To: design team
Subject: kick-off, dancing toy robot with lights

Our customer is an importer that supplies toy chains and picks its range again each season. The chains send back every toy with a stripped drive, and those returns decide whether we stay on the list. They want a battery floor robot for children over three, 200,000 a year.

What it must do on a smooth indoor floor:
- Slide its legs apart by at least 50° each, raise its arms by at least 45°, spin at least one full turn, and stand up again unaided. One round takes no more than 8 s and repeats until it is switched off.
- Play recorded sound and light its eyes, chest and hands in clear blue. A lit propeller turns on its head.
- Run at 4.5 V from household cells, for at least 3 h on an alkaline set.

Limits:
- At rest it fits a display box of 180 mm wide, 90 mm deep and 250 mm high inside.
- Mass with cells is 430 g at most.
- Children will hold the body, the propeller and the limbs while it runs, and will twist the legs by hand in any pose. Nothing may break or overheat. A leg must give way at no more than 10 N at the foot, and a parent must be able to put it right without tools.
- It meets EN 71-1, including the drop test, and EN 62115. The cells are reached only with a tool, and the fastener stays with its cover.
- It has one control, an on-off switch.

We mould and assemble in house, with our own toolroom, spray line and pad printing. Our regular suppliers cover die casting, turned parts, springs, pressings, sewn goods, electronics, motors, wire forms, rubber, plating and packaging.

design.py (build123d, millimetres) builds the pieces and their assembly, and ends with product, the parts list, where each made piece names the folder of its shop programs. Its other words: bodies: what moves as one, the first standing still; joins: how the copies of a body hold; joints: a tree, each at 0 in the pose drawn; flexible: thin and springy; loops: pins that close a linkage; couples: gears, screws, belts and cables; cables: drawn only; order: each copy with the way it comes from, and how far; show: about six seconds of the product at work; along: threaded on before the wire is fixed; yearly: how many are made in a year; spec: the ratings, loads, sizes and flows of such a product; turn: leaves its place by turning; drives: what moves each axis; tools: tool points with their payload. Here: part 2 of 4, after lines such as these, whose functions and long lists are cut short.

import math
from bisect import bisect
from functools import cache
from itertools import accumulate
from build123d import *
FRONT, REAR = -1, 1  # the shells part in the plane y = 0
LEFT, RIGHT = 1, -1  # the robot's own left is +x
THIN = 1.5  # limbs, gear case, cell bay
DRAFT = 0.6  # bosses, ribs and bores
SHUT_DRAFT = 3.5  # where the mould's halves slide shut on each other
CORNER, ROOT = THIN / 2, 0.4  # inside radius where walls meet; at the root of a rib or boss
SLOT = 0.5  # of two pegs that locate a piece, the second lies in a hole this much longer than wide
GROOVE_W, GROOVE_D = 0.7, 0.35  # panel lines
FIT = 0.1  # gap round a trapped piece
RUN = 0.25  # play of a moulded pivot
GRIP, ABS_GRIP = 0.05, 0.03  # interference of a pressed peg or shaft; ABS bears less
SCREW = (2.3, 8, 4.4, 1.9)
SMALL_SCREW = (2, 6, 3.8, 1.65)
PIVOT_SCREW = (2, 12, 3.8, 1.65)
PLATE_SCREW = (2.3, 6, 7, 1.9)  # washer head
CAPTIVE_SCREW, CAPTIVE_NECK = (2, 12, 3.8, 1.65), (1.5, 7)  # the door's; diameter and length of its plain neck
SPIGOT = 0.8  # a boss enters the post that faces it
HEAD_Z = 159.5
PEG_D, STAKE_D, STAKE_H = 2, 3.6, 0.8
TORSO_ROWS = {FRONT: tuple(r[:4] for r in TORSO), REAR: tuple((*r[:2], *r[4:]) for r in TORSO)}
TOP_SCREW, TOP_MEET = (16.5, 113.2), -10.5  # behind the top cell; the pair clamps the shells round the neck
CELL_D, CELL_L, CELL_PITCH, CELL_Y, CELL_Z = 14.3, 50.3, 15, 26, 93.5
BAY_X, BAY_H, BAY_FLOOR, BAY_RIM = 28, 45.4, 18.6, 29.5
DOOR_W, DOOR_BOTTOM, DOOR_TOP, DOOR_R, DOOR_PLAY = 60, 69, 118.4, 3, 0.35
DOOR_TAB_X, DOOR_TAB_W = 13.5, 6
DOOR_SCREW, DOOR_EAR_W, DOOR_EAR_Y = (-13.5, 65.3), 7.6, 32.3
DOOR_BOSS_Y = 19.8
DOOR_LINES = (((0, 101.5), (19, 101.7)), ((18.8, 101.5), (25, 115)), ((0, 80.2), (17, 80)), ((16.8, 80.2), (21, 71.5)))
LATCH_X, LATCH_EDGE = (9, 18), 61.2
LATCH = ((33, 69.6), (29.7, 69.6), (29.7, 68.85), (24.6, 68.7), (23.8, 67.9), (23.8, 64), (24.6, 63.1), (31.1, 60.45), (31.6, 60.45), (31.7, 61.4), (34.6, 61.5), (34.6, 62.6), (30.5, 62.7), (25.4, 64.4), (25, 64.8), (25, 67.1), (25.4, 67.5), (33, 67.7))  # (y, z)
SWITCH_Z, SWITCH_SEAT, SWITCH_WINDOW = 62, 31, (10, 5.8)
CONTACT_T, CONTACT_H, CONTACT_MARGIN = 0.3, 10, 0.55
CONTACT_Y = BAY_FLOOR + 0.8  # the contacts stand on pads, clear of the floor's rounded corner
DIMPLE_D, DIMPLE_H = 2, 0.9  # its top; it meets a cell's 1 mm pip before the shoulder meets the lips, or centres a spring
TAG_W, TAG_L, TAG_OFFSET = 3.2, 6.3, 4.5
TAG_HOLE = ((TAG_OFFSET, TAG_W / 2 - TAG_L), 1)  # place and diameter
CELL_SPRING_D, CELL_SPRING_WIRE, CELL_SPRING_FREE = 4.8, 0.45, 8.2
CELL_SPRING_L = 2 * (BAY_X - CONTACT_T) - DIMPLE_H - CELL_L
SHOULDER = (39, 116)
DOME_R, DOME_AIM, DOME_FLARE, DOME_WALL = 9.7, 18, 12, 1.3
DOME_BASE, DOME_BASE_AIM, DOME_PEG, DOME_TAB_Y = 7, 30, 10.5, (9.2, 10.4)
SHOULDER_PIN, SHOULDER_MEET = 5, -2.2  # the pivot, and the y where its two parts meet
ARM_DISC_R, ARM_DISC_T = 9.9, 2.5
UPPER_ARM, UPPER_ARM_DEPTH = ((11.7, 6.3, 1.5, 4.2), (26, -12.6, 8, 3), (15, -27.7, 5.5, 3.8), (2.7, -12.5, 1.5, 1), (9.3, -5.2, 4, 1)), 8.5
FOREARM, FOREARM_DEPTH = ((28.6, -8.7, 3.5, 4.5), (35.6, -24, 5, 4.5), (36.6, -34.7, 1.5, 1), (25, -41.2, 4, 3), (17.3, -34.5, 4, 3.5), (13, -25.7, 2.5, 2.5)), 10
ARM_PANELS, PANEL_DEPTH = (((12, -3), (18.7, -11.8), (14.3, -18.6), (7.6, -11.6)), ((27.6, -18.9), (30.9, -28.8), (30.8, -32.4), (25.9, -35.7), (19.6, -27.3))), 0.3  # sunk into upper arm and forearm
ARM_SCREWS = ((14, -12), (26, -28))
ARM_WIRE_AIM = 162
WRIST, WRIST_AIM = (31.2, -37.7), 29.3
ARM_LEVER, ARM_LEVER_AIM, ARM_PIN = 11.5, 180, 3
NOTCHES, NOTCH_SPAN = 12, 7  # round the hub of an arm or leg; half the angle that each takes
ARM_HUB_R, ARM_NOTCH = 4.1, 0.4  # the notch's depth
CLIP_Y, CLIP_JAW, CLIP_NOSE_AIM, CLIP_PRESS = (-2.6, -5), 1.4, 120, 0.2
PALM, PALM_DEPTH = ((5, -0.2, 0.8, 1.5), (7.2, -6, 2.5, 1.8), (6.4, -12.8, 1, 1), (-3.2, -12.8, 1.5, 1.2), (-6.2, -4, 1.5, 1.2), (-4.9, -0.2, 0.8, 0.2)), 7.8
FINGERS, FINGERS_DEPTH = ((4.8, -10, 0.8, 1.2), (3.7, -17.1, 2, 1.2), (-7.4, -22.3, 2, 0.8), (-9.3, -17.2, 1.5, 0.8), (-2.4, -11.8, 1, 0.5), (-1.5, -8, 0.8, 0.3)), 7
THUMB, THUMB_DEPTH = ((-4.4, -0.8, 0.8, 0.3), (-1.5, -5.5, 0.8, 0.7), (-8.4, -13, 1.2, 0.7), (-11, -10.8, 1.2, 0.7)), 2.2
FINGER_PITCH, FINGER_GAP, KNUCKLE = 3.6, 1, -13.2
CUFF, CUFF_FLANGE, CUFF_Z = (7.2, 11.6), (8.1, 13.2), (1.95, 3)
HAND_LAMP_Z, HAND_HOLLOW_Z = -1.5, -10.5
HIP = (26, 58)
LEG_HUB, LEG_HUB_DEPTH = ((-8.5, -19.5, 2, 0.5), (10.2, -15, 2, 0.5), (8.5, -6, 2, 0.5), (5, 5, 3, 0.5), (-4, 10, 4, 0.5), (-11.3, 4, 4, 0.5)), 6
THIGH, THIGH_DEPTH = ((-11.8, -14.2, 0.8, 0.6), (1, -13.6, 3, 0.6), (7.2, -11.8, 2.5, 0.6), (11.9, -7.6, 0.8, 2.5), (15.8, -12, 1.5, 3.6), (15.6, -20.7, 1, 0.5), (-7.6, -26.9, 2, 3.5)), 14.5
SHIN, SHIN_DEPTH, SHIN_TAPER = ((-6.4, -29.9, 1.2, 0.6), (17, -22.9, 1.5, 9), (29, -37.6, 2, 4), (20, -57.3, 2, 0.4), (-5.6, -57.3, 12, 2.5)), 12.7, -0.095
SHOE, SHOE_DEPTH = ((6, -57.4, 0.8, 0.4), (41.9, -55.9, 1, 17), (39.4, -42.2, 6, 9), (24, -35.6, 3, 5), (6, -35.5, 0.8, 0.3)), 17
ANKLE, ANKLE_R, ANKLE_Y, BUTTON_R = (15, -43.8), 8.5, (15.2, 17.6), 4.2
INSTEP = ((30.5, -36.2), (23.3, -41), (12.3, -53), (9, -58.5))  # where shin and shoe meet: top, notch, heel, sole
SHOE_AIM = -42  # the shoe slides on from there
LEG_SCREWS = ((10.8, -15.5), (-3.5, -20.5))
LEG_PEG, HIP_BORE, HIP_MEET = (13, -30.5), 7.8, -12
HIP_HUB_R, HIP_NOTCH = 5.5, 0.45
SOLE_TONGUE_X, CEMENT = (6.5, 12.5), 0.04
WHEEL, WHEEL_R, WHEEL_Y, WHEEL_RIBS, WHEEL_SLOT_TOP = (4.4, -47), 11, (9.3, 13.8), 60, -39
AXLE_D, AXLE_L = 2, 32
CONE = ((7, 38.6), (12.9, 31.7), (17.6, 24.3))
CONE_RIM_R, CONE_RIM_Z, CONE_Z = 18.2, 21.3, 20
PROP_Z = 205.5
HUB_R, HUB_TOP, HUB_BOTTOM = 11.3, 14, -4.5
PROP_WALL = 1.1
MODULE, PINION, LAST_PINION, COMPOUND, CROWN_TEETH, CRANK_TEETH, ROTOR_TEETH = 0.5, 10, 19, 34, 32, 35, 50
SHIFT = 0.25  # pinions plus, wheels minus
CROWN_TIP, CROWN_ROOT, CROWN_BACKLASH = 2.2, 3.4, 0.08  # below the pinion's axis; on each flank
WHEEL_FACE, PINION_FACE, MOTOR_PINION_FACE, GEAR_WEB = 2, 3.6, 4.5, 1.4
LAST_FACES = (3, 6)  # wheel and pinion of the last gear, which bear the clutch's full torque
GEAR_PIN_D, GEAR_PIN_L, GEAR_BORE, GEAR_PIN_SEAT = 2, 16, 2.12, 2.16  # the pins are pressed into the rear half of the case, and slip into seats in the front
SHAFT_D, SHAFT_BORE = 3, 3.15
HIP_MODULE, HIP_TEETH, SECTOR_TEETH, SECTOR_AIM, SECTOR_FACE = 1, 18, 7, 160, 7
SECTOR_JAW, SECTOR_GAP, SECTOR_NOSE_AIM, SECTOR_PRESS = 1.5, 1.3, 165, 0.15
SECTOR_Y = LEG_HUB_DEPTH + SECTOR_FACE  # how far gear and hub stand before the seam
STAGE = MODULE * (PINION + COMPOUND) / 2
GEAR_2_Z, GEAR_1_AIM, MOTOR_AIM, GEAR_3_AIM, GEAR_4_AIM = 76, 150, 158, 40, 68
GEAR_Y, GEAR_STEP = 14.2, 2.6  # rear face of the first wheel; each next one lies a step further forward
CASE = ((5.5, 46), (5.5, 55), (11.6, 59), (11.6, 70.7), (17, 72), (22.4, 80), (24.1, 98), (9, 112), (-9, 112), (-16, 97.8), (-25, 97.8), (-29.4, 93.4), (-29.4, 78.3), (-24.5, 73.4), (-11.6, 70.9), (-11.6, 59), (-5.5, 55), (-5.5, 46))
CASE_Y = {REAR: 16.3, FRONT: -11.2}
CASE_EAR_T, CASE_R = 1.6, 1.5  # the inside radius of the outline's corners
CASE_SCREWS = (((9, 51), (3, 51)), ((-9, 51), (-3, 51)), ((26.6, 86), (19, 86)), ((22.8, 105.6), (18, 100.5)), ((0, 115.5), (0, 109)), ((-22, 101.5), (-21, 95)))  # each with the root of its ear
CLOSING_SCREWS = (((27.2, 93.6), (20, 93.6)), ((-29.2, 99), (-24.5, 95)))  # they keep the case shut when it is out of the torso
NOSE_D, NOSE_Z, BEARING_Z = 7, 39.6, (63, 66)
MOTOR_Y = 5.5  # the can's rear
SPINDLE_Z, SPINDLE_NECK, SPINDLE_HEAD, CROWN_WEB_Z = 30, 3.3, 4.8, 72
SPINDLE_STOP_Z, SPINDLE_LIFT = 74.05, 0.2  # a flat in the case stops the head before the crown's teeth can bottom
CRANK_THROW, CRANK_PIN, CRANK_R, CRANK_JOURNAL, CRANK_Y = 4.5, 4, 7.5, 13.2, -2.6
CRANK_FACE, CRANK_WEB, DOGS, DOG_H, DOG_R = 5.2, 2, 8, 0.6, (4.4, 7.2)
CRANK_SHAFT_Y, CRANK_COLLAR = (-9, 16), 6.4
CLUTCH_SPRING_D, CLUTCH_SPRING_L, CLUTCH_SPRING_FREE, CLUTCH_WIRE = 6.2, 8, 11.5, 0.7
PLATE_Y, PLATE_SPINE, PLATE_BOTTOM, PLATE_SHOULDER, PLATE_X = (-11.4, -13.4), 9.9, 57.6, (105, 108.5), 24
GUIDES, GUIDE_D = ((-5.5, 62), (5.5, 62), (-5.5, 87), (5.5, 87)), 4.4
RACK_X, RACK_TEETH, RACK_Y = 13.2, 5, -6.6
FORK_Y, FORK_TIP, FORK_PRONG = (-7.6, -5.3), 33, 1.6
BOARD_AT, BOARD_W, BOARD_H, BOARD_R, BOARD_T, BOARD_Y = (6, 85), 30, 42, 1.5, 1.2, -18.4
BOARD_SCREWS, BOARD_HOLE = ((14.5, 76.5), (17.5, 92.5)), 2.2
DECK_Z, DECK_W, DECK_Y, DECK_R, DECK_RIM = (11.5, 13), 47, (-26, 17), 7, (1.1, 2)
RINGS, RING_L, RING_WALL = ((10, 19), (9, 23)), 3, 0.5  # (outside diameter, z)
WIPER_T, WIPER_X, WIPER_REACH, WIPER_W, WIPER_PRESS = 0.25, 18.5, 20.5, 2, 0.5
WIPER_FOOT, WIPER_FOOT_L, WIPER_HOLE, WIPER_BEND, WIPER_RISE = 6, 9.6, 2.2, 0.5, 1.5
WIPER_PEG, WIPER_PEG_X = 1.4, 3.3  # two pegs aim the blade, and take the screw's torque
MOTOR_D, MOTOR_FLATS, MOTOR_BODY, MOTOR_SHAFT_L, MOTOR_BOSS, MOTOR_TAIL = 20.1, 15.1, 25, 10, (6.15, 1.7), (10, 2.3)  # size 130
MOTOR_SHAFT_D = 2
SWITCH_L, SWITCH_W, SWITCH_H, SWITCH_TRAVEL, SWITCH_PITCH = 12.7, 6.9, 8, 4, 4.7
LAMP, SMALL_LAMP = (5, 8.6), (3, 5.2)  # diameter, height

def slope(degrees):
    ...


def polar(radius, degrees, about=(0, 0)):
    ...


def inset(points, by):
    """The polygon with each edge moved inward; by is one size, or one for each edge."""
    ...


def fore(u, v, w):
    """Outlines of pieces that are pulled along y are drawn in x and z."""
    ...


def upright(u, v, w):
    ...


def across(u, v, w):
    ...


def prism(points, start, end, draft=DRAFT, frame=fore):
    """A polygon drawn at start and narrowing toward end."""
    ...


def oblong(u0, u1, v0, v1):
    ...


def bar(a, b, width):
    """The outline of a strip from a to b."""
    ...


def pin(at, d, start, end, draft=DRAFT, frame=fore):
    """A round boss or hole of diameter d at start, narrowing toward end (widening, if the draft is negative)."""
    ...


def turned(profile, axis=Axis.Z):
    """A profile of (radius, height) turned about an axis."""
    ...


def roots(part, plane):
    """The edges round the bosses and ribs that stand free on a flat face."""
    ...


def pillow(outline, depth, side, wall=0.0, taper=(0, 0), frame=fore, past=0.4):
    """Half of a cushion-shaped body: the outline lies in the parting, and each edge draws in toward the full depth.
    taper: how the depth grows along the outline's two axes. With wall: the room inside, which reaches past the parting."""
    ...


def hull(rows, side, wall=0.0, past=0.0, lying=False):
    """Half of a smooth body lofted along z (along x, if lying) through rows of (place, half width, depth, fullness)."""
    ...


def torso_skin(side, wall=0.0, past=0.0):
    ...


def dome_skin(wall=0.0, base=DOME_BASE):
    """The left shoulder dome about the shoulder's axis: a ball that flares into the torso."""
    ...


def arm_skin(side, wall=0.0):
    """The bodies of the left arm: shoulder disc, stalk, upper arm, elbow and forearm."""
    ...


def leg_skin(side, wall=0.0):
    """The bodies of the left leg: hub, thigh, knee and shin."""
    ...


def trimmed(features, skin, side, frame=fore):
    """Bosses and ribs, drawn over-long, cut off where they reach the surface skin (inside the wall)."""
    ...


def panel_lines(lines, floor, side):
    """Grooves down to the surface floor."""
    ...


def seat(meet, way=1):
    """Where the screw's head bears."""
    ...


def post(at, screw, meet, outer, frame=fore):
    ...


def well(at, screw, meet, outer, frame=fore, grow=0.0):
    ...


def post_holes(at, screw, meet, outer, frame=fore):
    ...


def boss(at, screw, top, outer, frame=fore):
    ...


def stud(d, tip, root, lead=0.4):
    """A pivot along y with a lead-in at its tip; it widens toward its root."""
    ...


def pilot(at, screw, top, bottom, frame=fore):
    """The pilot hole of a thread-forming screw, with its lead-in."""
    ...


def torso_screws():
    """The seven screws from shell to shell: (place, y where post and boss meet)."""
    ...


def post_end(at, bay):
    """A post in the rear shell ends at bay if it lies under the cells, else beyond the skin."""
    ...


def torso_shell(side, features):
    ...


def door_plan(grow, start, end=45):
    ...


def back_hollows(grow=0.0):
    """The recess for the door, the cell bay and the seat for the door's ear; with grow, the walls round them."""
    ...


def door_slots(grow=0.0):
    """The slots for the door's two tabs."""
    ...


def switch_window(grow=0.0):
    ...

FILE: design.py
def make_torso_rear():
    posts = [post(at, SCREW, meet, post_end(at, BAY_FLOOR - 0.5)) for at, meet in torso_screws()]
    mounts = [(at, post_end(at, BAY_RIM - 1)) for at, _ in CASE_SCREWS]
    pocket = lambda grow: oblong(-SWITCH_L / 2 - grow, SWITCH_L / 2 + grow, SWITCH_Z - SWITCH_W / 2 - grow, SWITCH_Z + SWITCH_W / 2 + grow)
    web = prism(oblong(DOOR_SCREW[0] + 3, SWITCH_L / 2 + 1.2, SWITCH_Z + 4, DOOR_BOTTOM - 1), BAY_RIM - THIN, 45, -DRAFT)
    top, low, lip = CELL_Z + BAY_H / 2, CELL_Z - BAY_H / 2, BAY_X - CONTACT_T - 0.05
    with BuildPart() as ribs:  # ribs between the cells, and the lips behind which the contacts slide in
        add([prism(oblong(5 - BAY_X, BAY_X - 5, z - 0.7, z + 0.7), BAY_FLOOR - 0.2, BAY_FLOOR + 3.4, 2) for z in (CELL_Z - CELL_PITCH / 2, CELL_Z + CELL_PITCH / 2)])
        add(prism(oblong(4 - BAY_X, BAY_X - 4, CELL_Z - CELL_PITCH / 2 - 2, CELL_Z + CELL_PITCH / 2 + 2), BAY_FLOOR - 0.5, BAY_FLOOR, 0))
        fillet(roots(ribs.part, Plane.XZ.offset(-BAY_FLOOR)), ROOT)
        divide = CELL_Z + CELL_PITCH / 2
        spans = ((low - 0.5, low + 2), (divide - 2.2, divide + 2.2), (top - 1.4, top + 0.5))
        lips = [prism(oblong(lip - 1.1, lip, *span), BAY_FLOOR - 0.2, CELL_Y) for span in spans]
        lips += [prism(oblong(lip - 0.5, BAY_X + 0.5, *span), BAY_FLOOR - 0.2, CONTACT_Y) for span in spans]  # the contacts stop on these
        edge, half = CONTACT_MARGIN + GRIP, 1.5 * CELL_PITCH  # the contacts' edges are pressed between these
        lips += [prism(oblong(lip - 0.5, BAY_X + 0.5, z0, z1), BAY_FLOOR - 0.2, CELL_Y) for z0, z1 in ((low - 0.5, CELL_Z - half + edge), (divide - edge, divide + edge), (CELL_Z + half - edge, top + 0.5))]
        add([*lips, *(body.rotate(Axis((0, 0, CELL_Z), (0, 1, 0)), 180) for body in lips)])
    with BuildPart() as rear:
        add(torso_shell(REAR, [*back_hollows(THIN), *posts, *(boss(at, SCREW, CASE_EAR_T, outer) for at, outer in mounts), pin(DOOR_SCREW, 2 * CAPTIVE_SCREW[0] + 0.4, DOOR_BOSS_Y, 45, -DRAFT), prism(pocket(1.4), SWITCH_SEAT - 4.5, 45, -DRAFT), web]))
        add(back_hollows(), mode=Mode.SUBTRACT)
        add(ribs.part)
        add([hole for at, meet in torso_screws() for hole in post_holes(at, SCREW, meet, post_end(at, BAY_FLOOR + 0.5))], mode=Mode.SUBTRACT)
        add([pilot(at, SCREW, CASE_EAR_T, BAY_FLOOR - 2) for at, _ in mounts], mode=Mode.SUBTRACT)
        free = DOOR_EAR_Y - (CAPTIVE_SCREW[1] - CAPTIVE_NECK[1]) - 0.5  # the door screw's thread comes free in a counterbore
        add([pin(DOOR_SCREW, CAPTIVE_SCREW[0] + 0.5, free, DOOR_EAR_Y + 0.1, -DRAFT), pilot(DOOR_SCREW, CAPTIVE_SCREW, free, DOOR_BOSS_Y + 1.1)], mode=Mode.SUBTRACT)
        add([*door_slots(), prism(oblong(LATCH_X[0] - 0.4, LATCH_X[1] + 0.4, LATCH_EDGE, DOOR_BOTTOM + 0.1), BAY_RIM - 3, 45, 0)], mode=Mode.SUBTRACT)
        add([prism(pocket(0.05), SWITCH_SEAT, SWITCH_SEAT - 5, -DRAFT), switch_window()], mode=Mode.SUBTRACT)
        for hand in (LEFT, RIGHT):  # slots for the contacts' solder tags
            z = CELL_Z + hand * (CELL_PITCH + TAG_OFFSET)
            add(prism(oblong(hand * (BAY_X - 1.05), hand * (BAY_X + 0.05), z - TAG_W / 2 - 0.15, z + TAG_W / 2 + 0.15), BAY_FLOOR - 2, CONTACT_Y + 0.1, 0), mode=Mode.SUBTRACT)
    return rear.part


def make_door():
    x, z = DOOR_SCREW
    with BuildPart() as hollow:
        add(door_plan(-1.3, BAY_RIM - 1))
        add(torso_skin(REAR, THIN), mode=Mode.INTERSECT)
        fillet(hollow.faces().sort_by(Axis.Y)[-1].edges(), CORNER)
        add([prism(oblong(rib - 0.5, rib + 0.5, 50, 130), CELL_Y + CELL_D / 2 + 0.15, 45, -DRAFT) for rib in (-DOOR_TAB_X, DOOR_TAB_X)], mode=Mode.SUBTRACT)
        add([prism(oblong(hand * (BAY_X - 1), hand * DOOR_W, z - 0.5, z + 0.5), BAY_RIM - 1, 45, -DRAFT) for hand in (LEFT, RIGHT) for z in (CELL_Z - CELL_PITCH, CELL_Z, CELL_Z + CELL_PITCH)], mode=Mode.SUBTRACT)  # ribs that hold the contacts down
    with BuildPart() as door:
        add([door_plan(0, BAY_RIM), prism(oblong(x - DOOR_EAR_W / 2, x + DOOR_EAR_W / 2, z - 3.2, DOOR_BOTTOM + 0.8), DOOR_EAR_Y, 45)])
        add(torso_skin(REAR), mode=Mode.INTERSECT)
        add(hollow.part, mode=Mode.SUBTRACT)
        add(panel_lines(DOOR_LINES, hull(TORSO_ROWS[REAR], REAR, GROOVE_D), REAR), mode=Mode.SUBTRACT)
        add([prism(oblong(tab - DOOR_TAB_W / 2, tab + DOOR_TAB_W / 2, DOOR_TOP - 1, DOOR_TOP + 1.8), BAY_RIM, BAY_RIM + 1.35) for tab in (-DOOR_TAB_X, DOOR_TAB_X)])
        add(prism(LATCH, *LATCH_X, 0, across))
        add([pin(DOOR_SCREW, CAPTIVE_NECK[0] + FIT, DOOR_EAR_Y - 1, 45, 0), pin(DOOR_SCREW, CAPTIVE_SCREW[2] + 0.4, DOOR_EAR_Y + 1.3, 45, -DRAFT)], mode=Mode.SUBTRACT)  # the screw cuts its way through the ear once, and its neck stays in it
    return door.part


def contact_outline(cells):
    """A contact in the flat: x along the cells' row, y out of the bay. The single one has a solder tag."""
    half = cells * CELL_PITCH / 2 - CONTACT_MARGIN
    tag = ((TAG_OFFSET - TAG_W / 2, 0), (TAG_OFFSET - TAG_W / 2, -TAG_L), (TAG_OFFSET + TAG_W / 2, -TAG_L), (TAG_OFFSET + TAG_W / 2, 0)) if cells == 1 else ()
    return ((-half, 0), *tag, (half, 0), (half, CONTACT_H), (-half, CONTACT_H))


def dimples(cells):
    """One on the axis of each cell."""
    return [((k - (cells - 1) / 2) * CELL_PITCH, CELL_Y - CONTACT_Y) for k in range(cells)]


def contact(cells):
    dimple = turned(((0, 0), (DIMPLE_D / 2 + DIMPLE_H, 0), (DIMPLE_D / 2, DIMPLE_H), (0, DIMPLE_H)))
    with BuildPart() as plate:
        with BuildSketch() as flat:
            Polygon(*contact_outline(cells), align=None)
            fillet(flat.vertices(), CONTACT_T)
            if cells == 1:
                with Locations(TAG_HOLE[0]):
                    Circle(TAG_HOLE[1] / 2, mode=Mode.SUBTRACT)
        extrude(amount=CONTACT_T)
        add([Pos(*at, CONTACT_T) * dimple for at in dimples(cells)])
        add([Pos(*at, 0) * dimple for at in dimples(cells)], mode=Mode.SUBTRACT)
    return plate.part


def make_end_contact():
    return contact(1)


def make_bridge_contact():
    return contact(2)


def coil(outer, wire, length):
    with BuildPart() as spring:
        with BuildSketch():
            Circle(outer / 2)
            Circle(outer / 2 - wire, mode=Mode.SUBTRACT)
        extrude(amount=length)
    return spring.part


def make_cell_spring():
    return coil(CELL_SPRING_D, CELL_SPRING_WIRE, CELL_SPRING_L)


# ---------------------------------------------------------------- shoulders and arms

DOME_Y = ARM_DISC_T + RUN  # the arm's disc turns between the two halves


def dome_tab(side):
    return prism(bar(polar(-4.5, DOME_BASE_AIM), polar(-DOME_PEG - 2.5, DOME_BASE_AIM), 5), side * DOME_TAB_Y[0], side * DOME_TAB_Y[1], 0)


@cache
def dome_half(side):
    """Half of the left dome. The arm is hung on the rear one's hollow pivot; the front one's boss finds the arm's bore and takes the screw."""
    with BuildPart() as pivot:
        add(stud(SHOULDER_PIN - 0.1, SHOULDER_MEET, DOME_Y + 1 if side == REAR else -15))
        if side == REAR:
            add(post((0, 0), PIVOT_SCREW, DOME_Y, 15))
        add(dome_skin(DOME_WALL / 2), mode=Mode.INTERSECT)
    with BuildPart() as dome:
        add(dome_skin())
        add(dome_skin(DOME_WALL, DOME_BASE + 1), mode=Mode.SUBTRACT)
        split(bisect_by=Plane((0, side * DOME_Y, 0), z_dir=(0, side, 0)))
        add([pivot.part, dome_tab(side)])  # the tab is pegged and cemented to its torso shell
        add(pin(polar(-DOME_PEG, DOME_BASE_AIM), PEG_D + FIT, 0, side * 15, 0), mode=Mode.SUBTRACT)
        if side == REAR:
            add([well((0, 0), PIVOT_SCREW, DOME_Y, 15), pin((0, 0), PIVOT_SCREW[0] + 0.25, SHOULDER_MEET - 1, 15, 0)], mode=Mode.SUBTRACT)
        else:
            add(pilot((0, 0), PIVOT_SCREW, SHOULDER_MEET, DOME_WALL + 0.4 - DOME_R), mode=Mode.SUBTRACT)
    return dome.part


def mirrored(part):
    with BuildPart() as other:
        add(part)
        mirror(about=Plane.YZ, mode=Mode.REPLACE)
    return other.part


def make_left_dome_front():
    return dome_half(FRONT)


def make_left_dome_rear():
    return dome_half(REAR)


def make_right_dome_front():
    return mirrored(dome_half(FRONT))


def make_right_dome_rear():
    return mirrored(dome_half(REAR))


WRIST_PLACE = Pos(fore(*WRIST, 0)) * Rot(0, -WRIST_AIM, 0)


def arm_openings(side, grow=0.0):
    """The wrist's window and the notch for the lamp's wires."""
    wrist = WRIST_PLACE * prism(oblong(-CUFF[0] / 2 - 0.15 - grow, CUFF[0] / 2 + 0.15 + grow, -4, CUFF_Z[1]), -side, side * (CUFF[1] / 2 + FIT + grow))
    return [wrist, prism(bar(polar(7, ARM_WIRE_AIM), polar(13, ARM_WIRE_AIM), 3 + 2 * grow), -side, side * (1.2 + grow), 0)]


def notch(radius, depth, aim):
    """A V in the rim of a hub."""
    return [polar(radius + less, aim + way * NOTCH_SPAN) for way, less in ((1, 0.05), (0, -depth), (-1, 0.05))]


@cache
def arm_half(side):
    depths = (UPPER_ARM_DEPTH, FOREARM_DEPTH)
    with BuildPart() as arm:
        add(arm_skin(side))
        add(arm_skin(side, THIN), mode=Mode.SUBTRACT)
        add(pin((0, 0), SHOULDER_PIN + 3, 0, side * 2, 0))
        add([pin((0, 0), SHOULDER_PIN + RUN, -4, 4, 0), *arm_openings(side)], mode=Mode.SUBTRACT)
        if side == REAR:
            add([post(at, SMALL_SCREW, 0, depth - 1) for at, depth in zip(ARM_SCREWS, depths)])
            add([hole for at in ARM_SCREWS for hole in post_holes(at, SMALL_SCREW, 0, 15)], mode=Mode.SUBTRACT)
        else:
            add([boss(at, SMALL_SCREW, SPIGOT, 1 - depth) for at, depth in zip(ARM_SCREWS, depths)])
            add([pilot(at, SMALL_SCREW, SPIGOT, THIN - depth) for at, depth in zip(ARM_SCREWS, depths)], mode=Mode.SUBTRACT)
            with BuildSketch(Plane.XZ.offset(ARM_DISC_T - 0.5)):  # the notched hub that the clip grips
                Circle(ARM_HUB_R)
                Circle((SHOULDER_PIN + RUN) / 2, mode=Mode.SUBTRACT)
                with PolarLocations(0, NOTCHES, ARM_LEVER_AIM):
                    Polygon(*notch(ARM_HUB_R, ARM_NOTCH, 0), (ARM_HUB_R + 1, 0), align=None, mode=Mode.SUBTRACT)
            extrude(amount=0.5 - ARM_DISC_T - CLIP_Y[1])
        mouth = ARM_DISC_T if side == REAR else CLIP_Y[1]
        add(pin((0, 0), SHOULDER_PIN + RUN + 0.6, mouth, mouth - 0.4 * side, 45), mode=Mode.SUBTRACT)  # the bore's lead-in
        add([prism(panel, side * (depth - PANEL_DEPTH), side * (depth + 0.2), -20) for panel, depth in zip(ARM_PANELS, depths)], mode=Mode.SUBTRACT)
    return arm.part


def make_left_arm_front():
    return arm_half(FRONT)


def make_left_arm_rear():
    return arm_half(REAR)


def make_right_arm_front():
    return mirrored(arm_half(FRONT))


def make_right_arm_rear():
    return mirrored(arm_half(REAR))


def make_arm_clip():
    """The arm's lever, its pin on +x. A saddle and two sprung jaws hold the hub; they click over at 0.03 N m if the arm is forced."""
    inner, outer, root, tip = ARM_HUB_R + FIT, ARM_HUB_R + FIT + CLIP_JAW, ARM_LEVER - 2.3, CLIP_NOSE_AIM + 14
    high = CLIP_Y[0] - CLIP_Y[1]
    with BuildPart() as clip:
        with BuildSketch():
            with BuildLine():
                Polyline(polar(inner, 22), (inner + 1.2, 0.8), (root, 0.6), (root, 1.6), polar(inner, 70))
                RadiusArc(polar(inner, 70), polar(inner, CLIP_NOSE_AIM - 10), -inner)
                Polyline(polar(inner, CLIP_NOSE_AIM - 10), *notch(ARM_HUB_R - CLIP_PRESS, ARM_NOTCH, CLIP_NOSE_AIM)[::-1], polar(inner, tip), polar(outer, tip))
                RadiusArc(polar(outer, tip), polar(outer, 70), outer)
                Polyline(polar(outer, 70), (ARM_LEVER + 1, 2.05), (ARM_LEVER + 2.1, 1), (ARM_LEVER + 2.1, 0), (inner, 0))
                RadiusArc((inner, 0), polar(inner, 22), -inner)
            make_face()
            mirror(about=Plane.XZ)
        extrude(amount=high)
        add(pin((ARM_LEVER, 0), ARM_PIN + 0.05, high, CLIP_Y[0] - FORK_Y[0] + 0.3, DRAFT, upright))
    return clip.part


def hand_hollow():
    """What the core from the wrist leaves: the cuff's bore, the lamp's socket and a pocket on each side of it."""
    u, y = CUFF[0] / 2 - 1.1, CUFF[1] / 2 - 1.1
    pockets = [prism(oblong(-u + 0.3, u - 0.1, side * 2.5, side * (y - 0.1)), HAND_LAMP_Z + 0.1, HAND_HOLLOW_Z, 1, upright) for side in (FRONT, REAR)]
    return [prism(oblong(-u, u, -y, y), CUFF_Z[1] + 0.1, HAND_LAMP_Z, 1, upright), pin((0, 0), SMALL_LAMP[0] + FIT, 0, HAND_HOLLOW_Z, 0, upright), *pockets]


def finger_gaps(end=-24):
    return [prism(oblong(-12, 8, k * FINGER_PITCH - FINGER_GAP / 2, k * FINGER_PITCH + FINGER_GAP / 2), KNUCKLE, end, -DRAFT, upright) for k in (-1, 0, 1)]


def make_hand():
    with BuildPart() as hand:
        add([pillow(outline, depth, REAR) for outline, depth in ((PALM, PALM_DEPTH), (FINGERS, FINGERS_DEPTH), (THUMB, THUMB_DEPTH))])
        add([prism(oblong(-u / 2, u / 2, z0, z1), 0, y / 2) for (u, y), z0, z1 in ((CUFF, -1, CUFF_Z[0] + 0.5), (CUFF_FLANGE, *CUFF_Z))])
        mirror(about=Plane.XZ)
        add([*hand_hollow(), *finger_gaps()], mode=Mode.SUBTRACT)
    return hand.part


# ---------------------------------------------------------------- legs


def shoe_zone(grow=0.0):
    """All that lies on the toe's side of the line between shin and shoe, behind the seam."""
    return prism(inset((*INSTEP, (50, -60), (50, -30)), -grow), 0, 25)


def ankle_seat():
    """The round notch for the shoe's ankle disc, open toward the toe."""
    with BuildPart() as notch:
        with BuildSketch(Plane.XZ):
            SlotCenterPoint(polar(3, SHOE_AIM, ANKLE), ANKLE, 2 * (ANKLE_R + CEMENT))
        extrude(amount=25, both=True)
    return notch.part


def on_half(side, shape):
    """A shape drawn for the rear half, or its mirror image for the front."""
    return shape if side == REAR else shape.mirror(Plane.XZ)


def wheel_slot(side):
    """The slot in the heel; it widens toward the sole."""
    return prism(oblong(WHEEL[0] - WHEEL_R - 1, WHEEL[0] + WHEEL_R + 1, side * (WHEEL_Y[0] - 0.2), side * (WHEEL_Y[1] + 0.2)), WHEEL_SLOT_TOP, -75, -DRAFT, upright)


def sole_tongue(grow=0.0):
    """The shoe's sole reaches back between the wheels."""
    half = WHEEL_Y[0] - 0.4 + 10 * grow
    return prism(oblong(SOLE_TONGUE_X[0] - grow, SOLE_TONGUE_X[1], SHOE[0][1] + 0.2 - 20 * grow, SHOE[0][1] + 1.6 + 10 * grow), -half, half, 0)


def hip_hub():
    """The notched hub that the hip gear grips"""
    aims = [SECTOR_AIM + SECTOR_NOSE_AIM + 360 * k / NOTCHES for k in range(NOTCHES)]
    with BuildPart() as hub:
        add(stud(2 * (HIP_HUB_R - (SECTOR_FACE - 0.4) * slope(DRAFT)), -SECTOR_Y, 1 - LEG_HUB_DEPTH))
        add([prism((*notch(HIP_HUB_R, HIP_NOTCH, aim), polar(HIP_HUB_R + 1, aim)), -LEG_HUB_DEPTH, -SECTOR_Y - 1, -DRAFT) for aim in aims], mode=Mode.SUBTRACT)
    return hub.part


def leg_hollow(side):
    """The room in a leg, with rounded corners where the hub and the top of the thigh carry it."""
    hub, _, *lower = leg_skin(side, THIN)
    thigh = pillow([(*corner, max(edge, THIN + CORNER)) for *corner, edge in THIGH], THIGH_DEPTH, side, THIN)
    with BuildPart() as room:
        add(hub)
        fillet(room.faces().sort_by(Axis((0, 0, 0), (0, side, 0)))[-1].edges(), CORNER)
        add([thigh, *lower])
    return room.part


@cache
def leg_half(side):
    with BuildPart() as leg:
        add(leg_skin(side))
        add(leg_hollow(side), mode=Mode.SUBTRACT)
        add([on_half(side, shoe_zone(CEMENT)), ankle_seat(), wheel_slot(side), sole_tongue(CEMENT)], mode=Mode.SUBTRACT)
        add([pin((0, 0), HIP_BORE + 2.5, 0, side * (LEG_HUB_DEPTH - 1), -DRAFT), pin(WHEEL, 2.2 * AXLE_D, side * (WHEEL_Y[1] + 0.15), side * (AXLE_L / 2 + 0.5), 0)])
        if side == FRONT:
            add(hip_hub())
        hip_bore = pin((0, 0), HIP_BORE, LEG_HUB_DEPTH + 0.1, -1, -DRAFT) if side == REAR else pin((0, 0), HIP_BORE, 1, -SECTOR_Y - 0.1)
        add([hip_bore, pin(WHEEL, AXLE_D - ABS_GRIP, 0, side * (AXLE_L / 2 + 0.15), 0)], mode=Mode.SUBTRACT)
        add(trimmed([pin(LEG_PEG, 2 * PEG_D, 0, side * 20, -DRAFT)], pillow(SHIN, SHIN_DEPTH, side, THIN / 3, (0, SHIN_TAPER)), side))
        if side == REAR:
            add(trimmed([post(at, SMALL_SCREW, 0, THIGH_DEPTH - 0.7) for at in LEG_SCREWS], pillow(THIGH, THIGH_DEPTH, REAR, THIN / 3), REAR))
            add([pin(LEG_PEG, PEG_D + FIT, 0, 12), *(hole for at in LEG_SCREWS for hole in post_holes(at, SMALL_SCREW, 0, 20))], mode=Mode.SUBTRACT)
        else:
            add([pin(LEG_PEG, PEG_D, 0, 3), *(boss(at, SMALL_SCREW, SPIGOT, 1.2 - THIGH_DEPTH) for at in LEG_SCREWS)])
            add([pilot(at, SMALL_SCREW, SPIGOT, 2 - THIGH_DEPTH) for at in LEG_SCREWS], mode=Mode.SUBTRACT)
    return leg.part


def make_left_leg_front():
    return leg_half(FRONT)


def make_left_leg_rear():
    return leg_half(REAR)


def make_right_leg_front():
    return mirrored(leg_half(FRONT))


def make_right_leg_rear():
    return mirrored(leg_half(REAR))


def shoe_skin(wall=0.0, outline=SHOE):
    return pillow(outline, SHOE_DEPTH - 0.4 * wall, REAR, wall, (-slope(DRAFT), 0))


def wheel_room(side):
    """The notch in the shoe's sole."""
    return on_half(side, prism(oblong(WHEEL_Y[0] - 0.75, WHEEL_Y[1] + 0.8, -60, -53), -20, SOLE_TONGUE_X[1] + 0.4, DRAFT, across))


def between_discs():
    """The room between the ankle discs, which widens toward the heel."""
    return prism(oblong(-ANKLE_Y[0], ANKLE_Y[0], -70, -25), -15, 50, DRAFT, across)


def make_shoe():
    inner, outer = ANKLE_Y
    with BuildPart() as ankle:
        with BuildSketch(Plane.XY):
            with BuildLine():
                ThreePointArc((0, outer + 0.9), (BUTTON_R * 0.6, outer + 0.6), (BUTTON_R, outer - 0.3))
                Polyline((BUTTON_R, outer - 0.3), (BUTTON_R + 0.5, outer), (ANKLE_R - 0.8, outer), (ANKLE_R - 0.05, outer - 0.6), (ANKLE_R, inner - 1), (0, inner - 1), (0, outer + 0.9))
            make_face()
        revolve(axis=Axis.Y)
    with BuildPart() as shoe:
        add(shoe_skin())
        add(shoe_skin(THIN), mode=Mode.SUBTRACT)
        add(shoe_zone(), mode=Mode.INTERSECT)
        add(wheel_room(REAR), mode=Mode.SUBTRACT)
        add(Pos(fore(*ANKLE, 0)) * ankle.part - between_discs())
        mirror(about=Plane.XZ)
        add(sole_tongue())
    return shoe.part


def make_wheel():
    width = WHEEL_Y[1] - WHEEL_Y[0]
    with BuildPart() as wheel:
        with BuildSketch():  # a finely ribbed tread
            Polygon(*[polar(WHEEL_R - 0.25 * (k % 3 == 2), 120 * k / WHEEL_RIBS - 90 - 60 / WHEEL_RIBS) for k in range(3 * WHEEL_RIBS)], align=None)
        extrude(amount=width)
        add(turned(((2.4, 1.4), (WHEEL_R - 1.9, 1.4), (WHEEL_R - 1.8, width), (2.3, width))), mode=Mode.SUBTRACT)
        add(bore(AXLE_D + 0.2, 0, width), mode=Mode.SUBTRACT)
    return wheel.part


# ---------------------------------------------------------------- cone


def make_cone():
    """It is pressed on until the spindle's end meets the floor of its bore, which sets the end float."""
    top, middle, low = CONE
    with BuildPart() as cone:
        with BuildSketch(Plane.XZ):
            with BuildLine():
                ThreePointArc(top, middle, low)
                Polyline(low, (CONE_RIM_R - 0.1, low[1] - 0.3), (CONE_RIM_R, CONE_RIM_Z), (CONE_RIM_R - THIN, CONE_RIM_Z), (CONE_RIM_R - THIN - 0.05, low[1] - 1), (low[0] - 1.5, low[1] - 0.4))
                ThreePointArc((low[0] - 1.5, low[1] - 0.4), (middle[0] - 1.2, middle[1] - 0.9), (top[0] - 0.7, top[1] - THIN))
                bore, hub = (SHAFT_D - ABS_GRIP) / 2, SHAFT_D + 0.2
                Polyline((top[0] - 0.7, top[1] - THIN), (hub, top[1] - THIN), (hub - 0.15, SPINDLE_Z - THIN), (0, SPINDLE_Z - THIN), (0, SPINDLE_Z), (bore, SPINDLE_Z), (bore, NOSE_Z - 0.9), (bore + 0.3, NOSE_Z - 0.6), (hub, NOSE_Z - 0.6), (hub, top[1]), top)
            make_face()
        revolve(axis=Axis.Z)
    return cone.part


def make_grip_ring():
    spigot = CONE_RIM_R - THIN - CEMENT
    with BuildPart() as ring:
        with BuildSketch(Plane.XZ):
            Polygon((spigot - 1.6, CONE_Z), (CONE_RIM_R - 0.7, CONE_Z), (CONE_RIM_R - 0.1, CONE_Z + 0.6), (CONE_RIM_R - 0.1, CONE_RIM_Z), (spigot, CONE_RIM_Z), (spigot - 0.04, CONE_RIM_Z + 1.6), (spigot - 0.3, CONE_RIM_Z + 1.9), (spigot - 1.5, CONE_RIM_Z + 1.9), align=None)
        revolve(axis=Axis.Z)
    return ring.part


# ---------------------------------------------------------------- gears

PRESSURE = math.radians(20)
GEAR_2 = (0, GEAR_2_Z)
GEAR_1 = polar(STAGE, GEAR_1_AIM, GEAR_2)
GEAR_3 = polar(STAGE, GEAR_3_AIM, GEAR_2)
GEAR_4 = polar(STAGE, GEAR_4_AIM, GEAR_3)
GEARS = (GEAR_1, GEAR_2, GEAR_3, GEAR_4)
MOTOR = polar(STAGE, MOTOR_AIM, GEAR_1)
CRANK = (0, GEAR_4[1] + math.sqrt((MODULE * (LAST_PINION + CRANK_TEETH) / 2) ** 2 - GEAR_4[0] ** 2))

STROKE = 2 * CRANK_THROW
HIP_PITCH_R = HIP_MODULE * HIP_TEETH / 2
ARM_PIN_AT = polar(ARM_LEVER, ARM_LEVER_AIM, SHOULDER)
PROP_MOTOR = (0, -MODULE * (PINION + ROTOR_TEETH) / 2)


def half_tooth(radius, teeth, module, shift):
    """Half the angle that an involute tooth takes at a radius, backlash taken off."""
    involute = lambda angle: math.tan(angle) - angle
    return (math.pi / 2 + 2 * shift * math.tan(PRESSURE) - 0.1) / teeth + involute(PRESSURE) - involute(math.acos(min(module * teeth / 2 * math.cos(PRESSURE) / radius, 1)))


def spur(teeth, module, shift, z0, z1, only=None):
    """A spur gear with a tooth on +x; only: so many teeth about that one."""
    pitch = module * teeth / 2
    root, tip = pitch + module * (shift - 1.25), pitch + module * (shift + (0.9 if teeth == PINION else 1))
    start = max(root, pitch * math.cos(PRESSURE))
    spot = lambda r, k, way: Vector(*polar(r, 360 * k / teeth + way * math.degrees(half_tooth(r, teeth, module, shift))), z0)
    numbers, edges = range(-(only // 2), only // 2 + 1) if only else range(teeth), []
    for k in numbers:
        for way in (-1, 1):
            edges.append(Edge.make_three_point_arc(spot(start, k, way), spot(0.6 * start + 0.4 * tip, k, way), spot(tip, k, way)))
            if start > root:
                edges.append(Edge.make_line(spot(root, k, way), spot(start, k, way)))
        edges.append(Edge.make_line(spot(tip, k, -1), spot(tip, k, 1)))
        edges.append(Edge.make_three_point_arc(spot(root, k, 1), (-root, 0, z0), spot(root, -k, -1)) if only and k == numbers[-1] else Edge.make_line(spot(root, k, 1), spot(root, k + 1, -1)))
    return Solid.extrude(Face(Wire(edges)), (0, 0, z1 - z0))


def bore(d, z0, z1, lead=0.25, draft=0):
    """A hole along z with a lead-in at z0."""
    way = math.copysign(1, z1 - z0)
    return turned(((0, z0), (d / 2 + lead, z0), (d / 2, z0 + way * lead), (d / 2 - (abs(z1 - z0) - lead) * slope(draft), z1), (0, z1)))


def slot(d, long, deep, lead=0.25):
    """A hole from z = 0 down, drawn out along x, with a lead-in."""
    with BuildPart() as hole:
        with BuildSketch():
            SlotOverall(long, d)
        extrude(amount=-deep)
        with BuildSketch():
            SlotOverall(long + 2 * lead, d + 2 * lead)
        extrude(amount=-lead, taper=45)
    return hole.part


def heading(a, b):
    return math.degrees(math.atan2(b[1] - a[1], b[0] - a[0]))


def make_motor_pinion():
    with BuildPart() as pinion:
        add(spur(PINION, MODULE, SHIFT, 0, MOTOR_PINION_FACE))
        add(bore(MOTOR_SHAFT_D - GRIP, 0, MOTOR_PINION_FACE), mode=Mode.SUBTRACT)
    return pinion.part


def compound_gear(leaves, wheel_face, pinion_face):
    dish, length = wheel_face - GEAR_WEB, wheel_face + pinion_face
    with BuildPart() as gear:
        add([spur(COMPOUND, MODULE, -SHIFT, 0, wheel_face), spur(leaves, MODULE, SHIFT, wheel_face, length)])
        add([turned(((2.6, 0), (6.6, 0), (6.5, dish), (2.7, dish))), bore(GEAR_BORE, 0, length)], mode=Mode.SUBTRACT)
    return gear.part


def make_compound_gear():
    return compound_gear(PINION, WHEEL_FACE, PINION_FACE)


def make_last_gear():
    """Its thick pinion is cored from the front."""
    low, end = LAST_FACES[0] + 1, sum(LAST_FACES)
    with BuildPart() as gear:
        add(compound_gear(LAST_PINION, *LAST_FACES))
        add(turned(((2.3, low), (3.1, low), (3.2, end), (2.2, end))), mode=Mode.SUBTRACT)
    return gear.part


def crown_tooth(radius):
    """The section of a crown tooth at a radius: that of the rack which the pinion sees there."""
    rolls = radius * PINION / CROWN_TEETH
    lean = math.tan(math.acos(MODULE * PINION / 2 * math.cos(PRESSURE) / rolls))
    half = rolls * (math.pi / PINION - half_tooth(rolls, PINION, MODULE, SHIFT)) - CROWN_BACKLASH
    return Wire.make_polygon([(radius, way * (half + lean * (down - rolls)), GEAR_2_Z - down - CROWN_WEB_Z) for way, down in ((1, CROWN_ROOT), (1, CROWN_TIP), (-1, CROWN_TIP), (-1, CROWN_ROOT))])


def make_crown_gear():
    """About the top of its web."""
    inner, outer = MODULE * CROWN_TEETH / 2 - 0.2, MODULE * CROWN_TEETH / 2 + 1
    rim, hub, hole = GEAR_2_Z - CROWN_ROOT - CROWN_WEB_Z, BEARING_Z[1] + 0.15 - CROWN_WEB_Z, (SPINDLE_NECK - GRIP) / 2
    with BuildPart() as gear:
        with BuildSketch(Plane.XZ):
            Polygon((hole, hub), (3.1, hub), (3.2, -1.5), (outer + 0.1, -1.5), (outer + 0.1, rim), (inner - 0.3, rim), (inner - 0.5, 0), (hole + 0.25, 0), (hole, -0.25), align=None)
        revolve(axis=Axis.Z)
        with PolarLocations(0, CROWN_TEETH):
            add(Solid.make_loft([crown_tooth(inner), crown_tooth(outer)], ruled=True))
    return gear.part


def dogs(z, grow=0.0):
    """The clutch's ridges; their flanks let go at about 0.17 N m."""
    return [prism(bar(polar(DOG_R[0] - grow, 360 * (k + 0.5) / DOGS), polar(DOG_R[1] + grow, 360 * (k + 0.5) / DOGS), 2 + 2 * grow), z, z + DOG_H + grow, 35, upright) for k in range(DOGS)]


def make_crank_gear():
    dish = MODULE * CRANK_TEETH / 2 - 2
    with BuildPart() as gear:
        add([spur(CRANK_TEETH, MODULE, -SHIFT, -CRANK_FACE, 0), *dogs(0)])
        add([turned(((4, -CRANK_FACE), (dish, -CRANK_FACE), (dish - 0.1, -CRANK_WEB), (4.1, -CRANK_WEB))), bore(SHAFT_BORE, -CRANK_FACE, 0)], mode=Mode.SUBTRACT)
    return gear.part


def make_crank():
    """The pin lies on +x."""
    wall, end, tip = CRANK_Y - CASE_Y[FRONT] - THIN - RUN, CRANK_Y - CASE_Y[FRONT], CRANK_Y - PLATE_Y[1] + 0.6
    with BuildPart() as crank:
        with BuildSketch(Plane.XZ):
            Polygon((0, 0), (CRANK_R + 0.3, 0), (CRANK_R + 0.1, wall), (CRANK_JOURNAL / 2, wall), (CRANK_JOURNAL / 2, end), (5.4, end), (5.2, 2.2), (3.1, 2.2), (2.9, end - 0.4), (0, end - 0.4), align=None)
        revolve(axis=Axis.Z)
        add([pin((CRANK_THROW, 0), CRANK_PIN, end, 2, -DRAFT, upright), pin((CRANK_THROW, 0), CRANK_PIN, end, tip, 0, upright)])
        add([bore(SHAFT_D - GRIP, 0, CRANK_Y - CRANK_SHAFT_Y[0] + 0.3), pin((CRANK_THROW, 0), 1.9, tip, 4, DRAFT, upright), *dogs(0, 0.02)], mode=Mode.SUBTRACT)
    return crank.part


def shaft(profile):
    with BuildPart() as part:
        with BuildSketch(Plane.XZ):
            Polygon(*profile, align=None)
        revolve(axis=Axis.Z)
    return part.part


def crank_shaft_profile():
    """(radius, height) from the rear end; the front end is knurled."""
    r, length = SHAFT_D / 2, CRANK_SHAFT_Y[1] - CRANK_SHAFT_Y[0]
    collar = CRANK_SHAFT_Y[1] - (CRANK_Y + CRANK_FACE + CLUTCH_SPRING_L)
    return [(0, 0), (r - 0.3, 0), (r, 0.3), (r, collar - 1.2), (CRANK_COLLAR / 2 - 0.2, collar - 1.2), (CRANK_COLLAR / 2, collar - 1), (CRANK_COLLAR / 2, collar), (r, collar), (r, length - 0.3), (r - 0.3, length), (0, length)]


def make_crank_shaft():
    return shaft(crank_shaft_profile())


def spindle_profile():
    """(radius, height) from the lower end; that end and the neck under the head are knurled."""
    r, neck, top, end = SHAFT_D / 2, SPINDLE_NECK / 2, CROWN_WEB_Z - SPINDLE_Z, SPINDLE_STOP_Z - SPINDLE_LIFT - SPINDLE_Z
    return [(0, 0), (r - 0.3, 0), (r, 0.3), (r, top - 5.6), (neck, top - 5.2), (neck, top), (SPINDLE_HEAD / 2, top), (SPINDLE_HEAD / 2, end - 0.3), (SPINDLE_HEAD / 2 - 0.3, end), (0, end)]


def make_spindle():
    return shaft(spindle_profile())


def make_clutch_spring():
    return coil(CLUTCH_SPRING_D, CLUTCH_WIRE, CLUTCH_SPRING_L)


def sector_gap(grow=0.0):
    """The slit between the tips of the hip gear's jaws. Its mouth is a cone, on which the mould's halves shut."""
    half, mouth = SECTOR_GAP / 2 + grow, -HIP_HUB_R - SECTOR_JAW - 0.25
    with BuildPart() as gap:
        add(prism(oblong(mouth, 0, -half, half), 0, SECTOR_FACE + grow, DRAFT, upright))
        add(pin((mouth, 0), 2 * half + 1.1, 0, SECTOR_FACE + grow, SHUT_DRAFT, upright))
    return gap.part


def make_hip_gear():
    """A toothed clip: two sprung jaws draw its saddle onto the leg's hub. They carry the 0.09 N m of the dance and click over at about 0.3 N m, a quarter of what the teeth bear."""
    inner, span = HIP_HUB_R + 0.02, 180 * SECTOR_TEETH / HIP_TEETH
    noses = [(*notch(HIP_HUB_R - SECTOR_PRESS, HIP_NOTCH, aim), polar(inner + 0.3, aim - NOTCH_SPAN), polar(inner + 0.3, aim + NOTCH_SPAN)) for aim in (-SECTOR_NOSE_AIM, SECTOR_NOSE_AIM)]
    with BuildPart() as sector:
        add(spur(HIP_TEETH, HIP_MODULE, 0, 0, SECTOR_FACE, SECTOR_TEETH))
        add(prism(((0, 0), polar(20, span), (-20, 20), (-20, -20), polar(20, -span)), 0, SECTOR_FACE, -DRAFT, upright), mode=Mode.SUBTRACT)
        add(pin((0, 0), 2 * (inner + SECTOR_JAW), 0, SECTOR_FACE, DRAFT, upright))
        add(bore(2 * inner, 0, SECTOR_FACE, draft=DRAFT), mode=Mode.SUBTRACT)
        add([prism(nose, 0.4, SECTOR_FACE, -DRAFT, upright) for nose in noses])
        add(sector_gap(), mode=Mode.SUBTRACT)
    return sector.part


def rack_outline():
    pitch, line, lean = math.pi * HIP_MODULE, HIP[0] - HIP_PITCH_R, math.tan(PRESSURE)
    teeth = [(line + out, HIP[1] + (k - 0.5) * pitch + way * (pitch / 4 - 0.06 - lean * out)) for k in range(RACK_TEETH) for way, out in ((-1, -1.25 * HIP_MODULE), (-1, HIP_MODULE), (1, HIP_MODULE), (1, -1.25 * HIP_MODULE))]
    return [(RACK_X, teeth[0][1]), *teeth, (RACK_X, teeth[-1][1])]


def belly_relief():
    """The plate's lower corners are bevelled to clear the belly."""
    return prism(((PLATE_Y[1] - 1, PLATE_BOTTOM + 1.6), (PLATE_Y[1] - 1, PLATE_BOTTOM - 3.4), (PLATE_Y[0] + 2, PLATE_BOTTOM - 3.4)), RACK_X - 4, PLATE_X, 0, across)


def make_limb_plate():
    """The slider: the crank works in its cross slot, two racks turn the hips and two forks lift the arms. Its yoke passes under the torso's top screws."""
    back, front = PLATE_Y
    rack, fork = rack_outline(), ARM_PIN / 2 + 0.15
    top, low = ARM_PIN_AT[1] + fork + FORK_PRONG, ARM_PIN_AT[1] - fork - FORK_PRONG
    room = SCREW[0] + 0.6
    horn, yoke = TOP_SCREW[0] + room, TOP_SCREW[1] - room
    with BuildPart() as plate:
        with BuildSketch(Plane.XZ.offset(-back)) as outline:
            Polygon((0, PLATE_BOTTOM), (RACK_X - 2, PLATE_BOTTOM), rack[0], rack[-1], (PLATE_SPINE, rack[-1][1] + 2), (PLATE_SPINE, PLATE_SHOULDER[0]), (PLATE_X, PLATE_SHOULDER[1]), (PLATE_X, top), (horn, top), (horn, yoke), (0, yoke), align=None)
            fillet([v for v in outline.vertices() if math.dist((v.X, v.Y), (horn, yoke)) < 0.01], room)
        extrude(amount=back - front)
        add(prism(rack, front, RACK_Y, 0))
        add(prism(oblong(PLATE_X - 2.6, PLATE_X, low, top), back, FORK_Y[1]))
        with BuildSketch(Plane.XZ.offset(-FORK_Y[1])):
            Polygon(*oblong(PLATE_X - 1, FORK_TIP, low + 0.1, top - 0.1), align=None)
            SlotCenterPoint((FORK_TIP, ARM_PIN_AT[1]), (ARM_PIN_AT[0] - 0.3, ARM_PIN_AT[1]), 2 * fork, mode=Mode.SUBTRACT)
        extrude(amount=FORK_Y[1] - FORK_Y[0])
        add(belly_relief(), mode=Mode.SUBTRACT)
        mirror(about=Plane.YZ)
        with BuildSketch(Plane.XZ.offset(-back)):
            with Locations((0, CRANK[1] + CRANK_THROW)):
                SlotCenterToCenter(STROKE + 0.4, CRANK_PIN + 0.2)
            with Locations(*[(x, z + STROKE / 2) for x, z in GUIDES]):
                SlotCenterToCenter(STROKE + 0.4, GUIDE_D + RUN, rotation=90)
        extrude(amount=back - front, mode=Mode.SUBTRACT)
    return plate.part


# ---------------------------------------------------------------- gear case


@cache
def case_skin(side, wall=0.0):
    """A tub with rounded corners; its wall is as thick there as anywhere."""
    low, outline = -0.4 * side * bool(wall), inset(CASE, wall)
    with BuildPart() as tub:
        with BuildSketch(Plane.XZ.offset(-low)) as plan:
            Polygon(*outline, align=None)
            for before, at, after in zip((outline[-1], *outline), outline, (*outline[1:], outline[0])):
                bulges = (heading(at, after) - heading(before, at)) % 360 < 180
                fillet(plan.vertices().sort_by_distance(at)[0], CASE_R + (THIN - wall if bulges else wall))
        extrude(amount=low + side * wall - CASE_Y[side], taper=DRAFT)
        fillet(tub.faces().sort_by(Axis((0, 0, 0), (0, side, 0)))[-1].edges(), CORNER + THIN - wall)
    return tub.part


def motor_room(grow, start, end, draft=DRAFT):
    """The outline of a 130 motor's can, its flats toward x."""
    with BuildPart() as room:
        add(pin(MOTOR, MOTOR_D + 2 * grow, start, end, draft))
        add(prism(oblong(MOTOR[0] - MOTOR_FLATS / 2 - grow, MOTOR[0] + MOTOR_FLATS / 2 + grow, MOTOR[1] - 20, MOTOR[1] + 20), start, end, draft), mode=Mode.INTERSECT)
    return room.part


def gear_y(k):
    """The rear face of a compound gear."""
    return GEAR_Y - k * GEAR_STEP


def gear_front_y(k):
    return gear_y(k) - (sum(LAST_FACES) if GEARS[k] == GEAR_4 else WHEEL_FACE + PINION_FACE)


def gear_pin_y(k):
    """The rear end of its pin."""
    return gear_y(k) + (2 if k == 0 else 3.2)


def gear_pin_seat(k):
    """It widens from the pin's front end toward its mouth."""
    mouth, end = gear_front_y(k) - 0.2, gear_pin_y(k) - GEAR_PIN_L - 0.3
    return backward(GEARS[k], 0) * bore(GEAR_PIN_SEAT + 2 * (mouth - end) * slope(DRAFT), mouth, end, 0.2, DRAFT)


def case_half(side, room):
    with BuildPart() as ears:  # a flange that runs into the wall with a radius, cut down to the ears
        add([case_skin(side), prism(oblong(-40, 40, 40, 125), 0, side * CASE_EAR_T, 0)])
        fillet(roots(ears.part, Plane.XZ.offset(-side * CASE_EAR_T)), CORNER)
        with BuildSketch(Plane.XZ):
            for at, root in CASE_SCREWS + CLOSING_SCREWS:
                SlotCenterPoint(((at[0] + root[0]) / 2, (at[1] + root[1]) / 2), at, 6.2)
        extrude(amount=-side * (CASE_EAR_T + CORNER), mode=Mode.INTERSECT)
    with BuildPart() as case:
        add([case_skin(side), ears.part])
        add(room, mode=Mode.SUBTRACT)
        add([prism(oblong(-3.2, 3.2, *BEARING_Z), CASE_Y[side] - side, 0), pin((0, 0), NOSE_D, NOSE_Z, CASE[0][1] + 1, 0, upright)])  # the spindle's two bearings
        split(bisect_by=Plane((0, 0, 0), z_dir=(0, side, 0)))
        add([pin((0, 0), SHAFT_BORE, NOSE_Z, BEARING_Z[1] + 1, 0, upright), *(pin(at, SCREW[0] + 0.25, -2, 2, 0) for at, _ in CASE_SCREWS)], mode=Mode.SUBTRACT)
    return case.part


def make_case_rear():
    floor = CASE_Y[REAR] - THIN
    x, z = MOTOR
    ribs = (*(((x + dx, z + 0.4 * dz), (x + dx, z + dz)) for dx, dz in ((-2.5, 12), (2, 12), (-3, -13), (0.5, -14))), ((x - 4.5, z), (x - 10, z)))
    with BuildPart() as room:  # five ribs stand in it and seat the can
        add(case_skin(REAR, THIN))
        add([prism(bar(a, b, 1.5), floor + 0.3, -1) for a, b in ribs], mode=Mode.SUBTRACT)
        fillet([edge for edge in room.edges(Select.NEW) if edge.center().Y > 0], ROOT)
        add([motor_room(0.05, MOTOR_Y, -0.4, -DRAFT), motor_room(-1.6, MOTOR_Y - 1, floor)])
    with BuildPart() as case:
        add(case_half(REAR, room.part))
        add([pin(at, 3.8, gear_y(k) + FIT, floor + 0.5, -DRAFT) for k, at in enumerate(GEARS)])
        add([pin(CRANK, 6, CRANK_Y + CRANK_FACE + CLUTCH_SPRING_L + 1.2 + RUN, floor + 0.5, -DRAFT), *(pin(at, 2 * SMALL_SCREW[0], -SPIGOT, 6.5) for at, _ in CLOSING_SCREWS)])
        fillet(roots(case.part, Plane.XZ.offset(-floor)), ROOT)
        add([pin(CRANK, SHAFT_BORE, 0, 20, 0), pin(MOTOR, MOTOR_SHAFT_D + 1, floor - 1, 20, 0), *(pilot(at, SMALL_SCREW, -SPIGOT, 5) for at, _ in CLOSING_SCREWS), *(pin(at, GEAR_PIN_D - ABS_GRIP, 0, gear_pin_y(k) + (k == 0), 0) for k, at in enumerate(GEARS))], mode=Mode.SUBTRACT)
    return case.part


def motor_cup(wall=0.0):
    with BuildPart() as cup:
        add(motor_room(1.72 - wall, CASE_Y[FRONT] + 1.4 + wall, MOTOR_Y - MOTOR_BODY - FIT - 1.4 + wall, 1))
        fillet(cup.faces().sort_by(Axis.Y)[0].edges(), CORNER + 1.4 - wall)
    return cup.part


def make_case_front():
    """A round seat and a slotted one take the rear half's two spigots, and line the halves up."""
    face, tail = CASE_Y[FRONT], MOTOR_Y - MOTOR_BODY
    guide_top = PLATE_Y[1] - 0.2
    (close, _), (far, _), d = *CLOSING_SCREWS, 2 * SMALL_SCREW[0] + FIT
    with BuildPart() as case:
        add([case_half(FRONT, case_skin(FRONT, THIN)), motor_cup()])
        add([pin(at, 4, gear_front_y(k) - 0.2, face + 1, -DRAFT) for k, at in enumerate(GEARS)])
        add(prism(oblong(-2, 2, GEAR_2_Z - 3, SPINDLE_STOP_Z), face + THIN, MOTOR_Y + 1, 0), mode=Mode.SUBTRACT)  # the flat over the spindle's head
        add(prism(bar(GEAR_3, GUIDES[-1], 2.4), PLATE_Y[1] + 7, face + 1, -DRAFT))  # a web ties two bosses that stand close
        add([body for at in GUIDES for body in (pin(at, GUIDE_D + 0.04, face + 1, guide_top), pin(at, GUIDE_D, guide_top + 7.6, face + 1, -DRAFT))])
        add([*(boss(at, SMALL_SCREW, BOARD_Y, face + 1) for at in BOARD_SCREWS), *(pin(at, 5.2, -1, seat(0, FRONT), 0) for at, _ in CLOSING_SCREWS)])
        add([motor_cup(1.4), pin(MOTOR, MOTOR_TAIL[0] + FIT, tail + 1, tail - 3, 0), pin(CRANK, CRANK_JOURNAL + RUN, 0, face - 1, 0)], mode=Mode.SUBTRACT)
        add([prism(oblong(MOTOR[0] - 1.6, MOTOR[0] + 1.6, MOTOR[1] + way * 4, MOTOR[1] + way * 7.6), tail + 1, tail - 3, 0) for way in (-1, 1)], mode=Mode.SUBTRACT)  # for the terminals
        add([gear_pin_seat(k) for k in range(len(GEARS))], mode=Mode.SUBTRACT)
        add([backward(close, 0) * bore(d, 0, -SPIGOT), backward(far, 0, heading(close, far)) * slot(d, d + SLOT, SPIGOT), *(pin(at, SMALL_SCREW[0] + 0.25, 0, -3, 0) for at in (close, far))], mode=Mode.SUBTRACT)
        add([*(pilot(at, PLATE_SCREW, guide_top, guide_top + 6.6) for at in GUIDES), *(pilot(at, SMALL_SCREW, BOARD_Y, face - 0.3) for at in BOARD_SCREWS)], mode=Mode.SUBTRACT)
    return case.part


def make_main_board():
    with BuildPart() as board:
        with BuildSketch():
            RectangleRounded(BOARD_W, BOARD_H, BOARD_R)
            with Locations(*[(x - BOARD_AT[0], z - BOARD_AT[1]) for x, z in BOARD_SCREWS]):
                Circle(BOARD_HOLE / 2, mode=Mode.SUBTRACT)
        extrude(amount=BOARD_T)
    return board.part


# ---------------------------------------------------------------- propeller and its drive

WIPER_HOLE_Y = WIPER_T + WIPER_BEND + WIPER_FOOT / 2
BARB_Z = PROP_Z - HEAD_Z + HUB_BOTTOM + PROP_WALL + 0.15  # just above the floor of the propeller's hub


def wiper_seat(k):
    """The screw of the wiper on ring k, and the height of its post."""
    d, z = RINGS[k]
    way = 1 - 2 * k
    return (way * WIPER_X, way * (d / 2 - WIPER_PRESS + WIPER_HOLE_Y)), z + RING_L / 2 - WIPER_RISE - WIPER_W / 2 + 0.2


def wiper_post(k):
    """A boss for the screw, and a rib through it with two pegs."""
    (x, y), z = wiper_seat(k)
    reach = WIPER_PEG_X + WIPER_PEG / 2 + 0.4
    pegs = [Pos(x + way * WIPER_PEG_X, y, z) * turned(((0, -0.5), (WIPER_PEG / 2, -0.5), (WIPER_PEG / 2, 0.6), (WIPER_PEG / 2 - 0.3, 1.1), (0, 1.1))) for way in (-1, 1)]
    return [boss((x, y), SMALL_SCREW, z, DECK_Z[0] + 0.5, upright), prism(oblong(x - reach, x + reach, y - 0.9, y + 0.9), z, DECK_Z[0] + 0.5, -DRAFT, upright), *pegs]
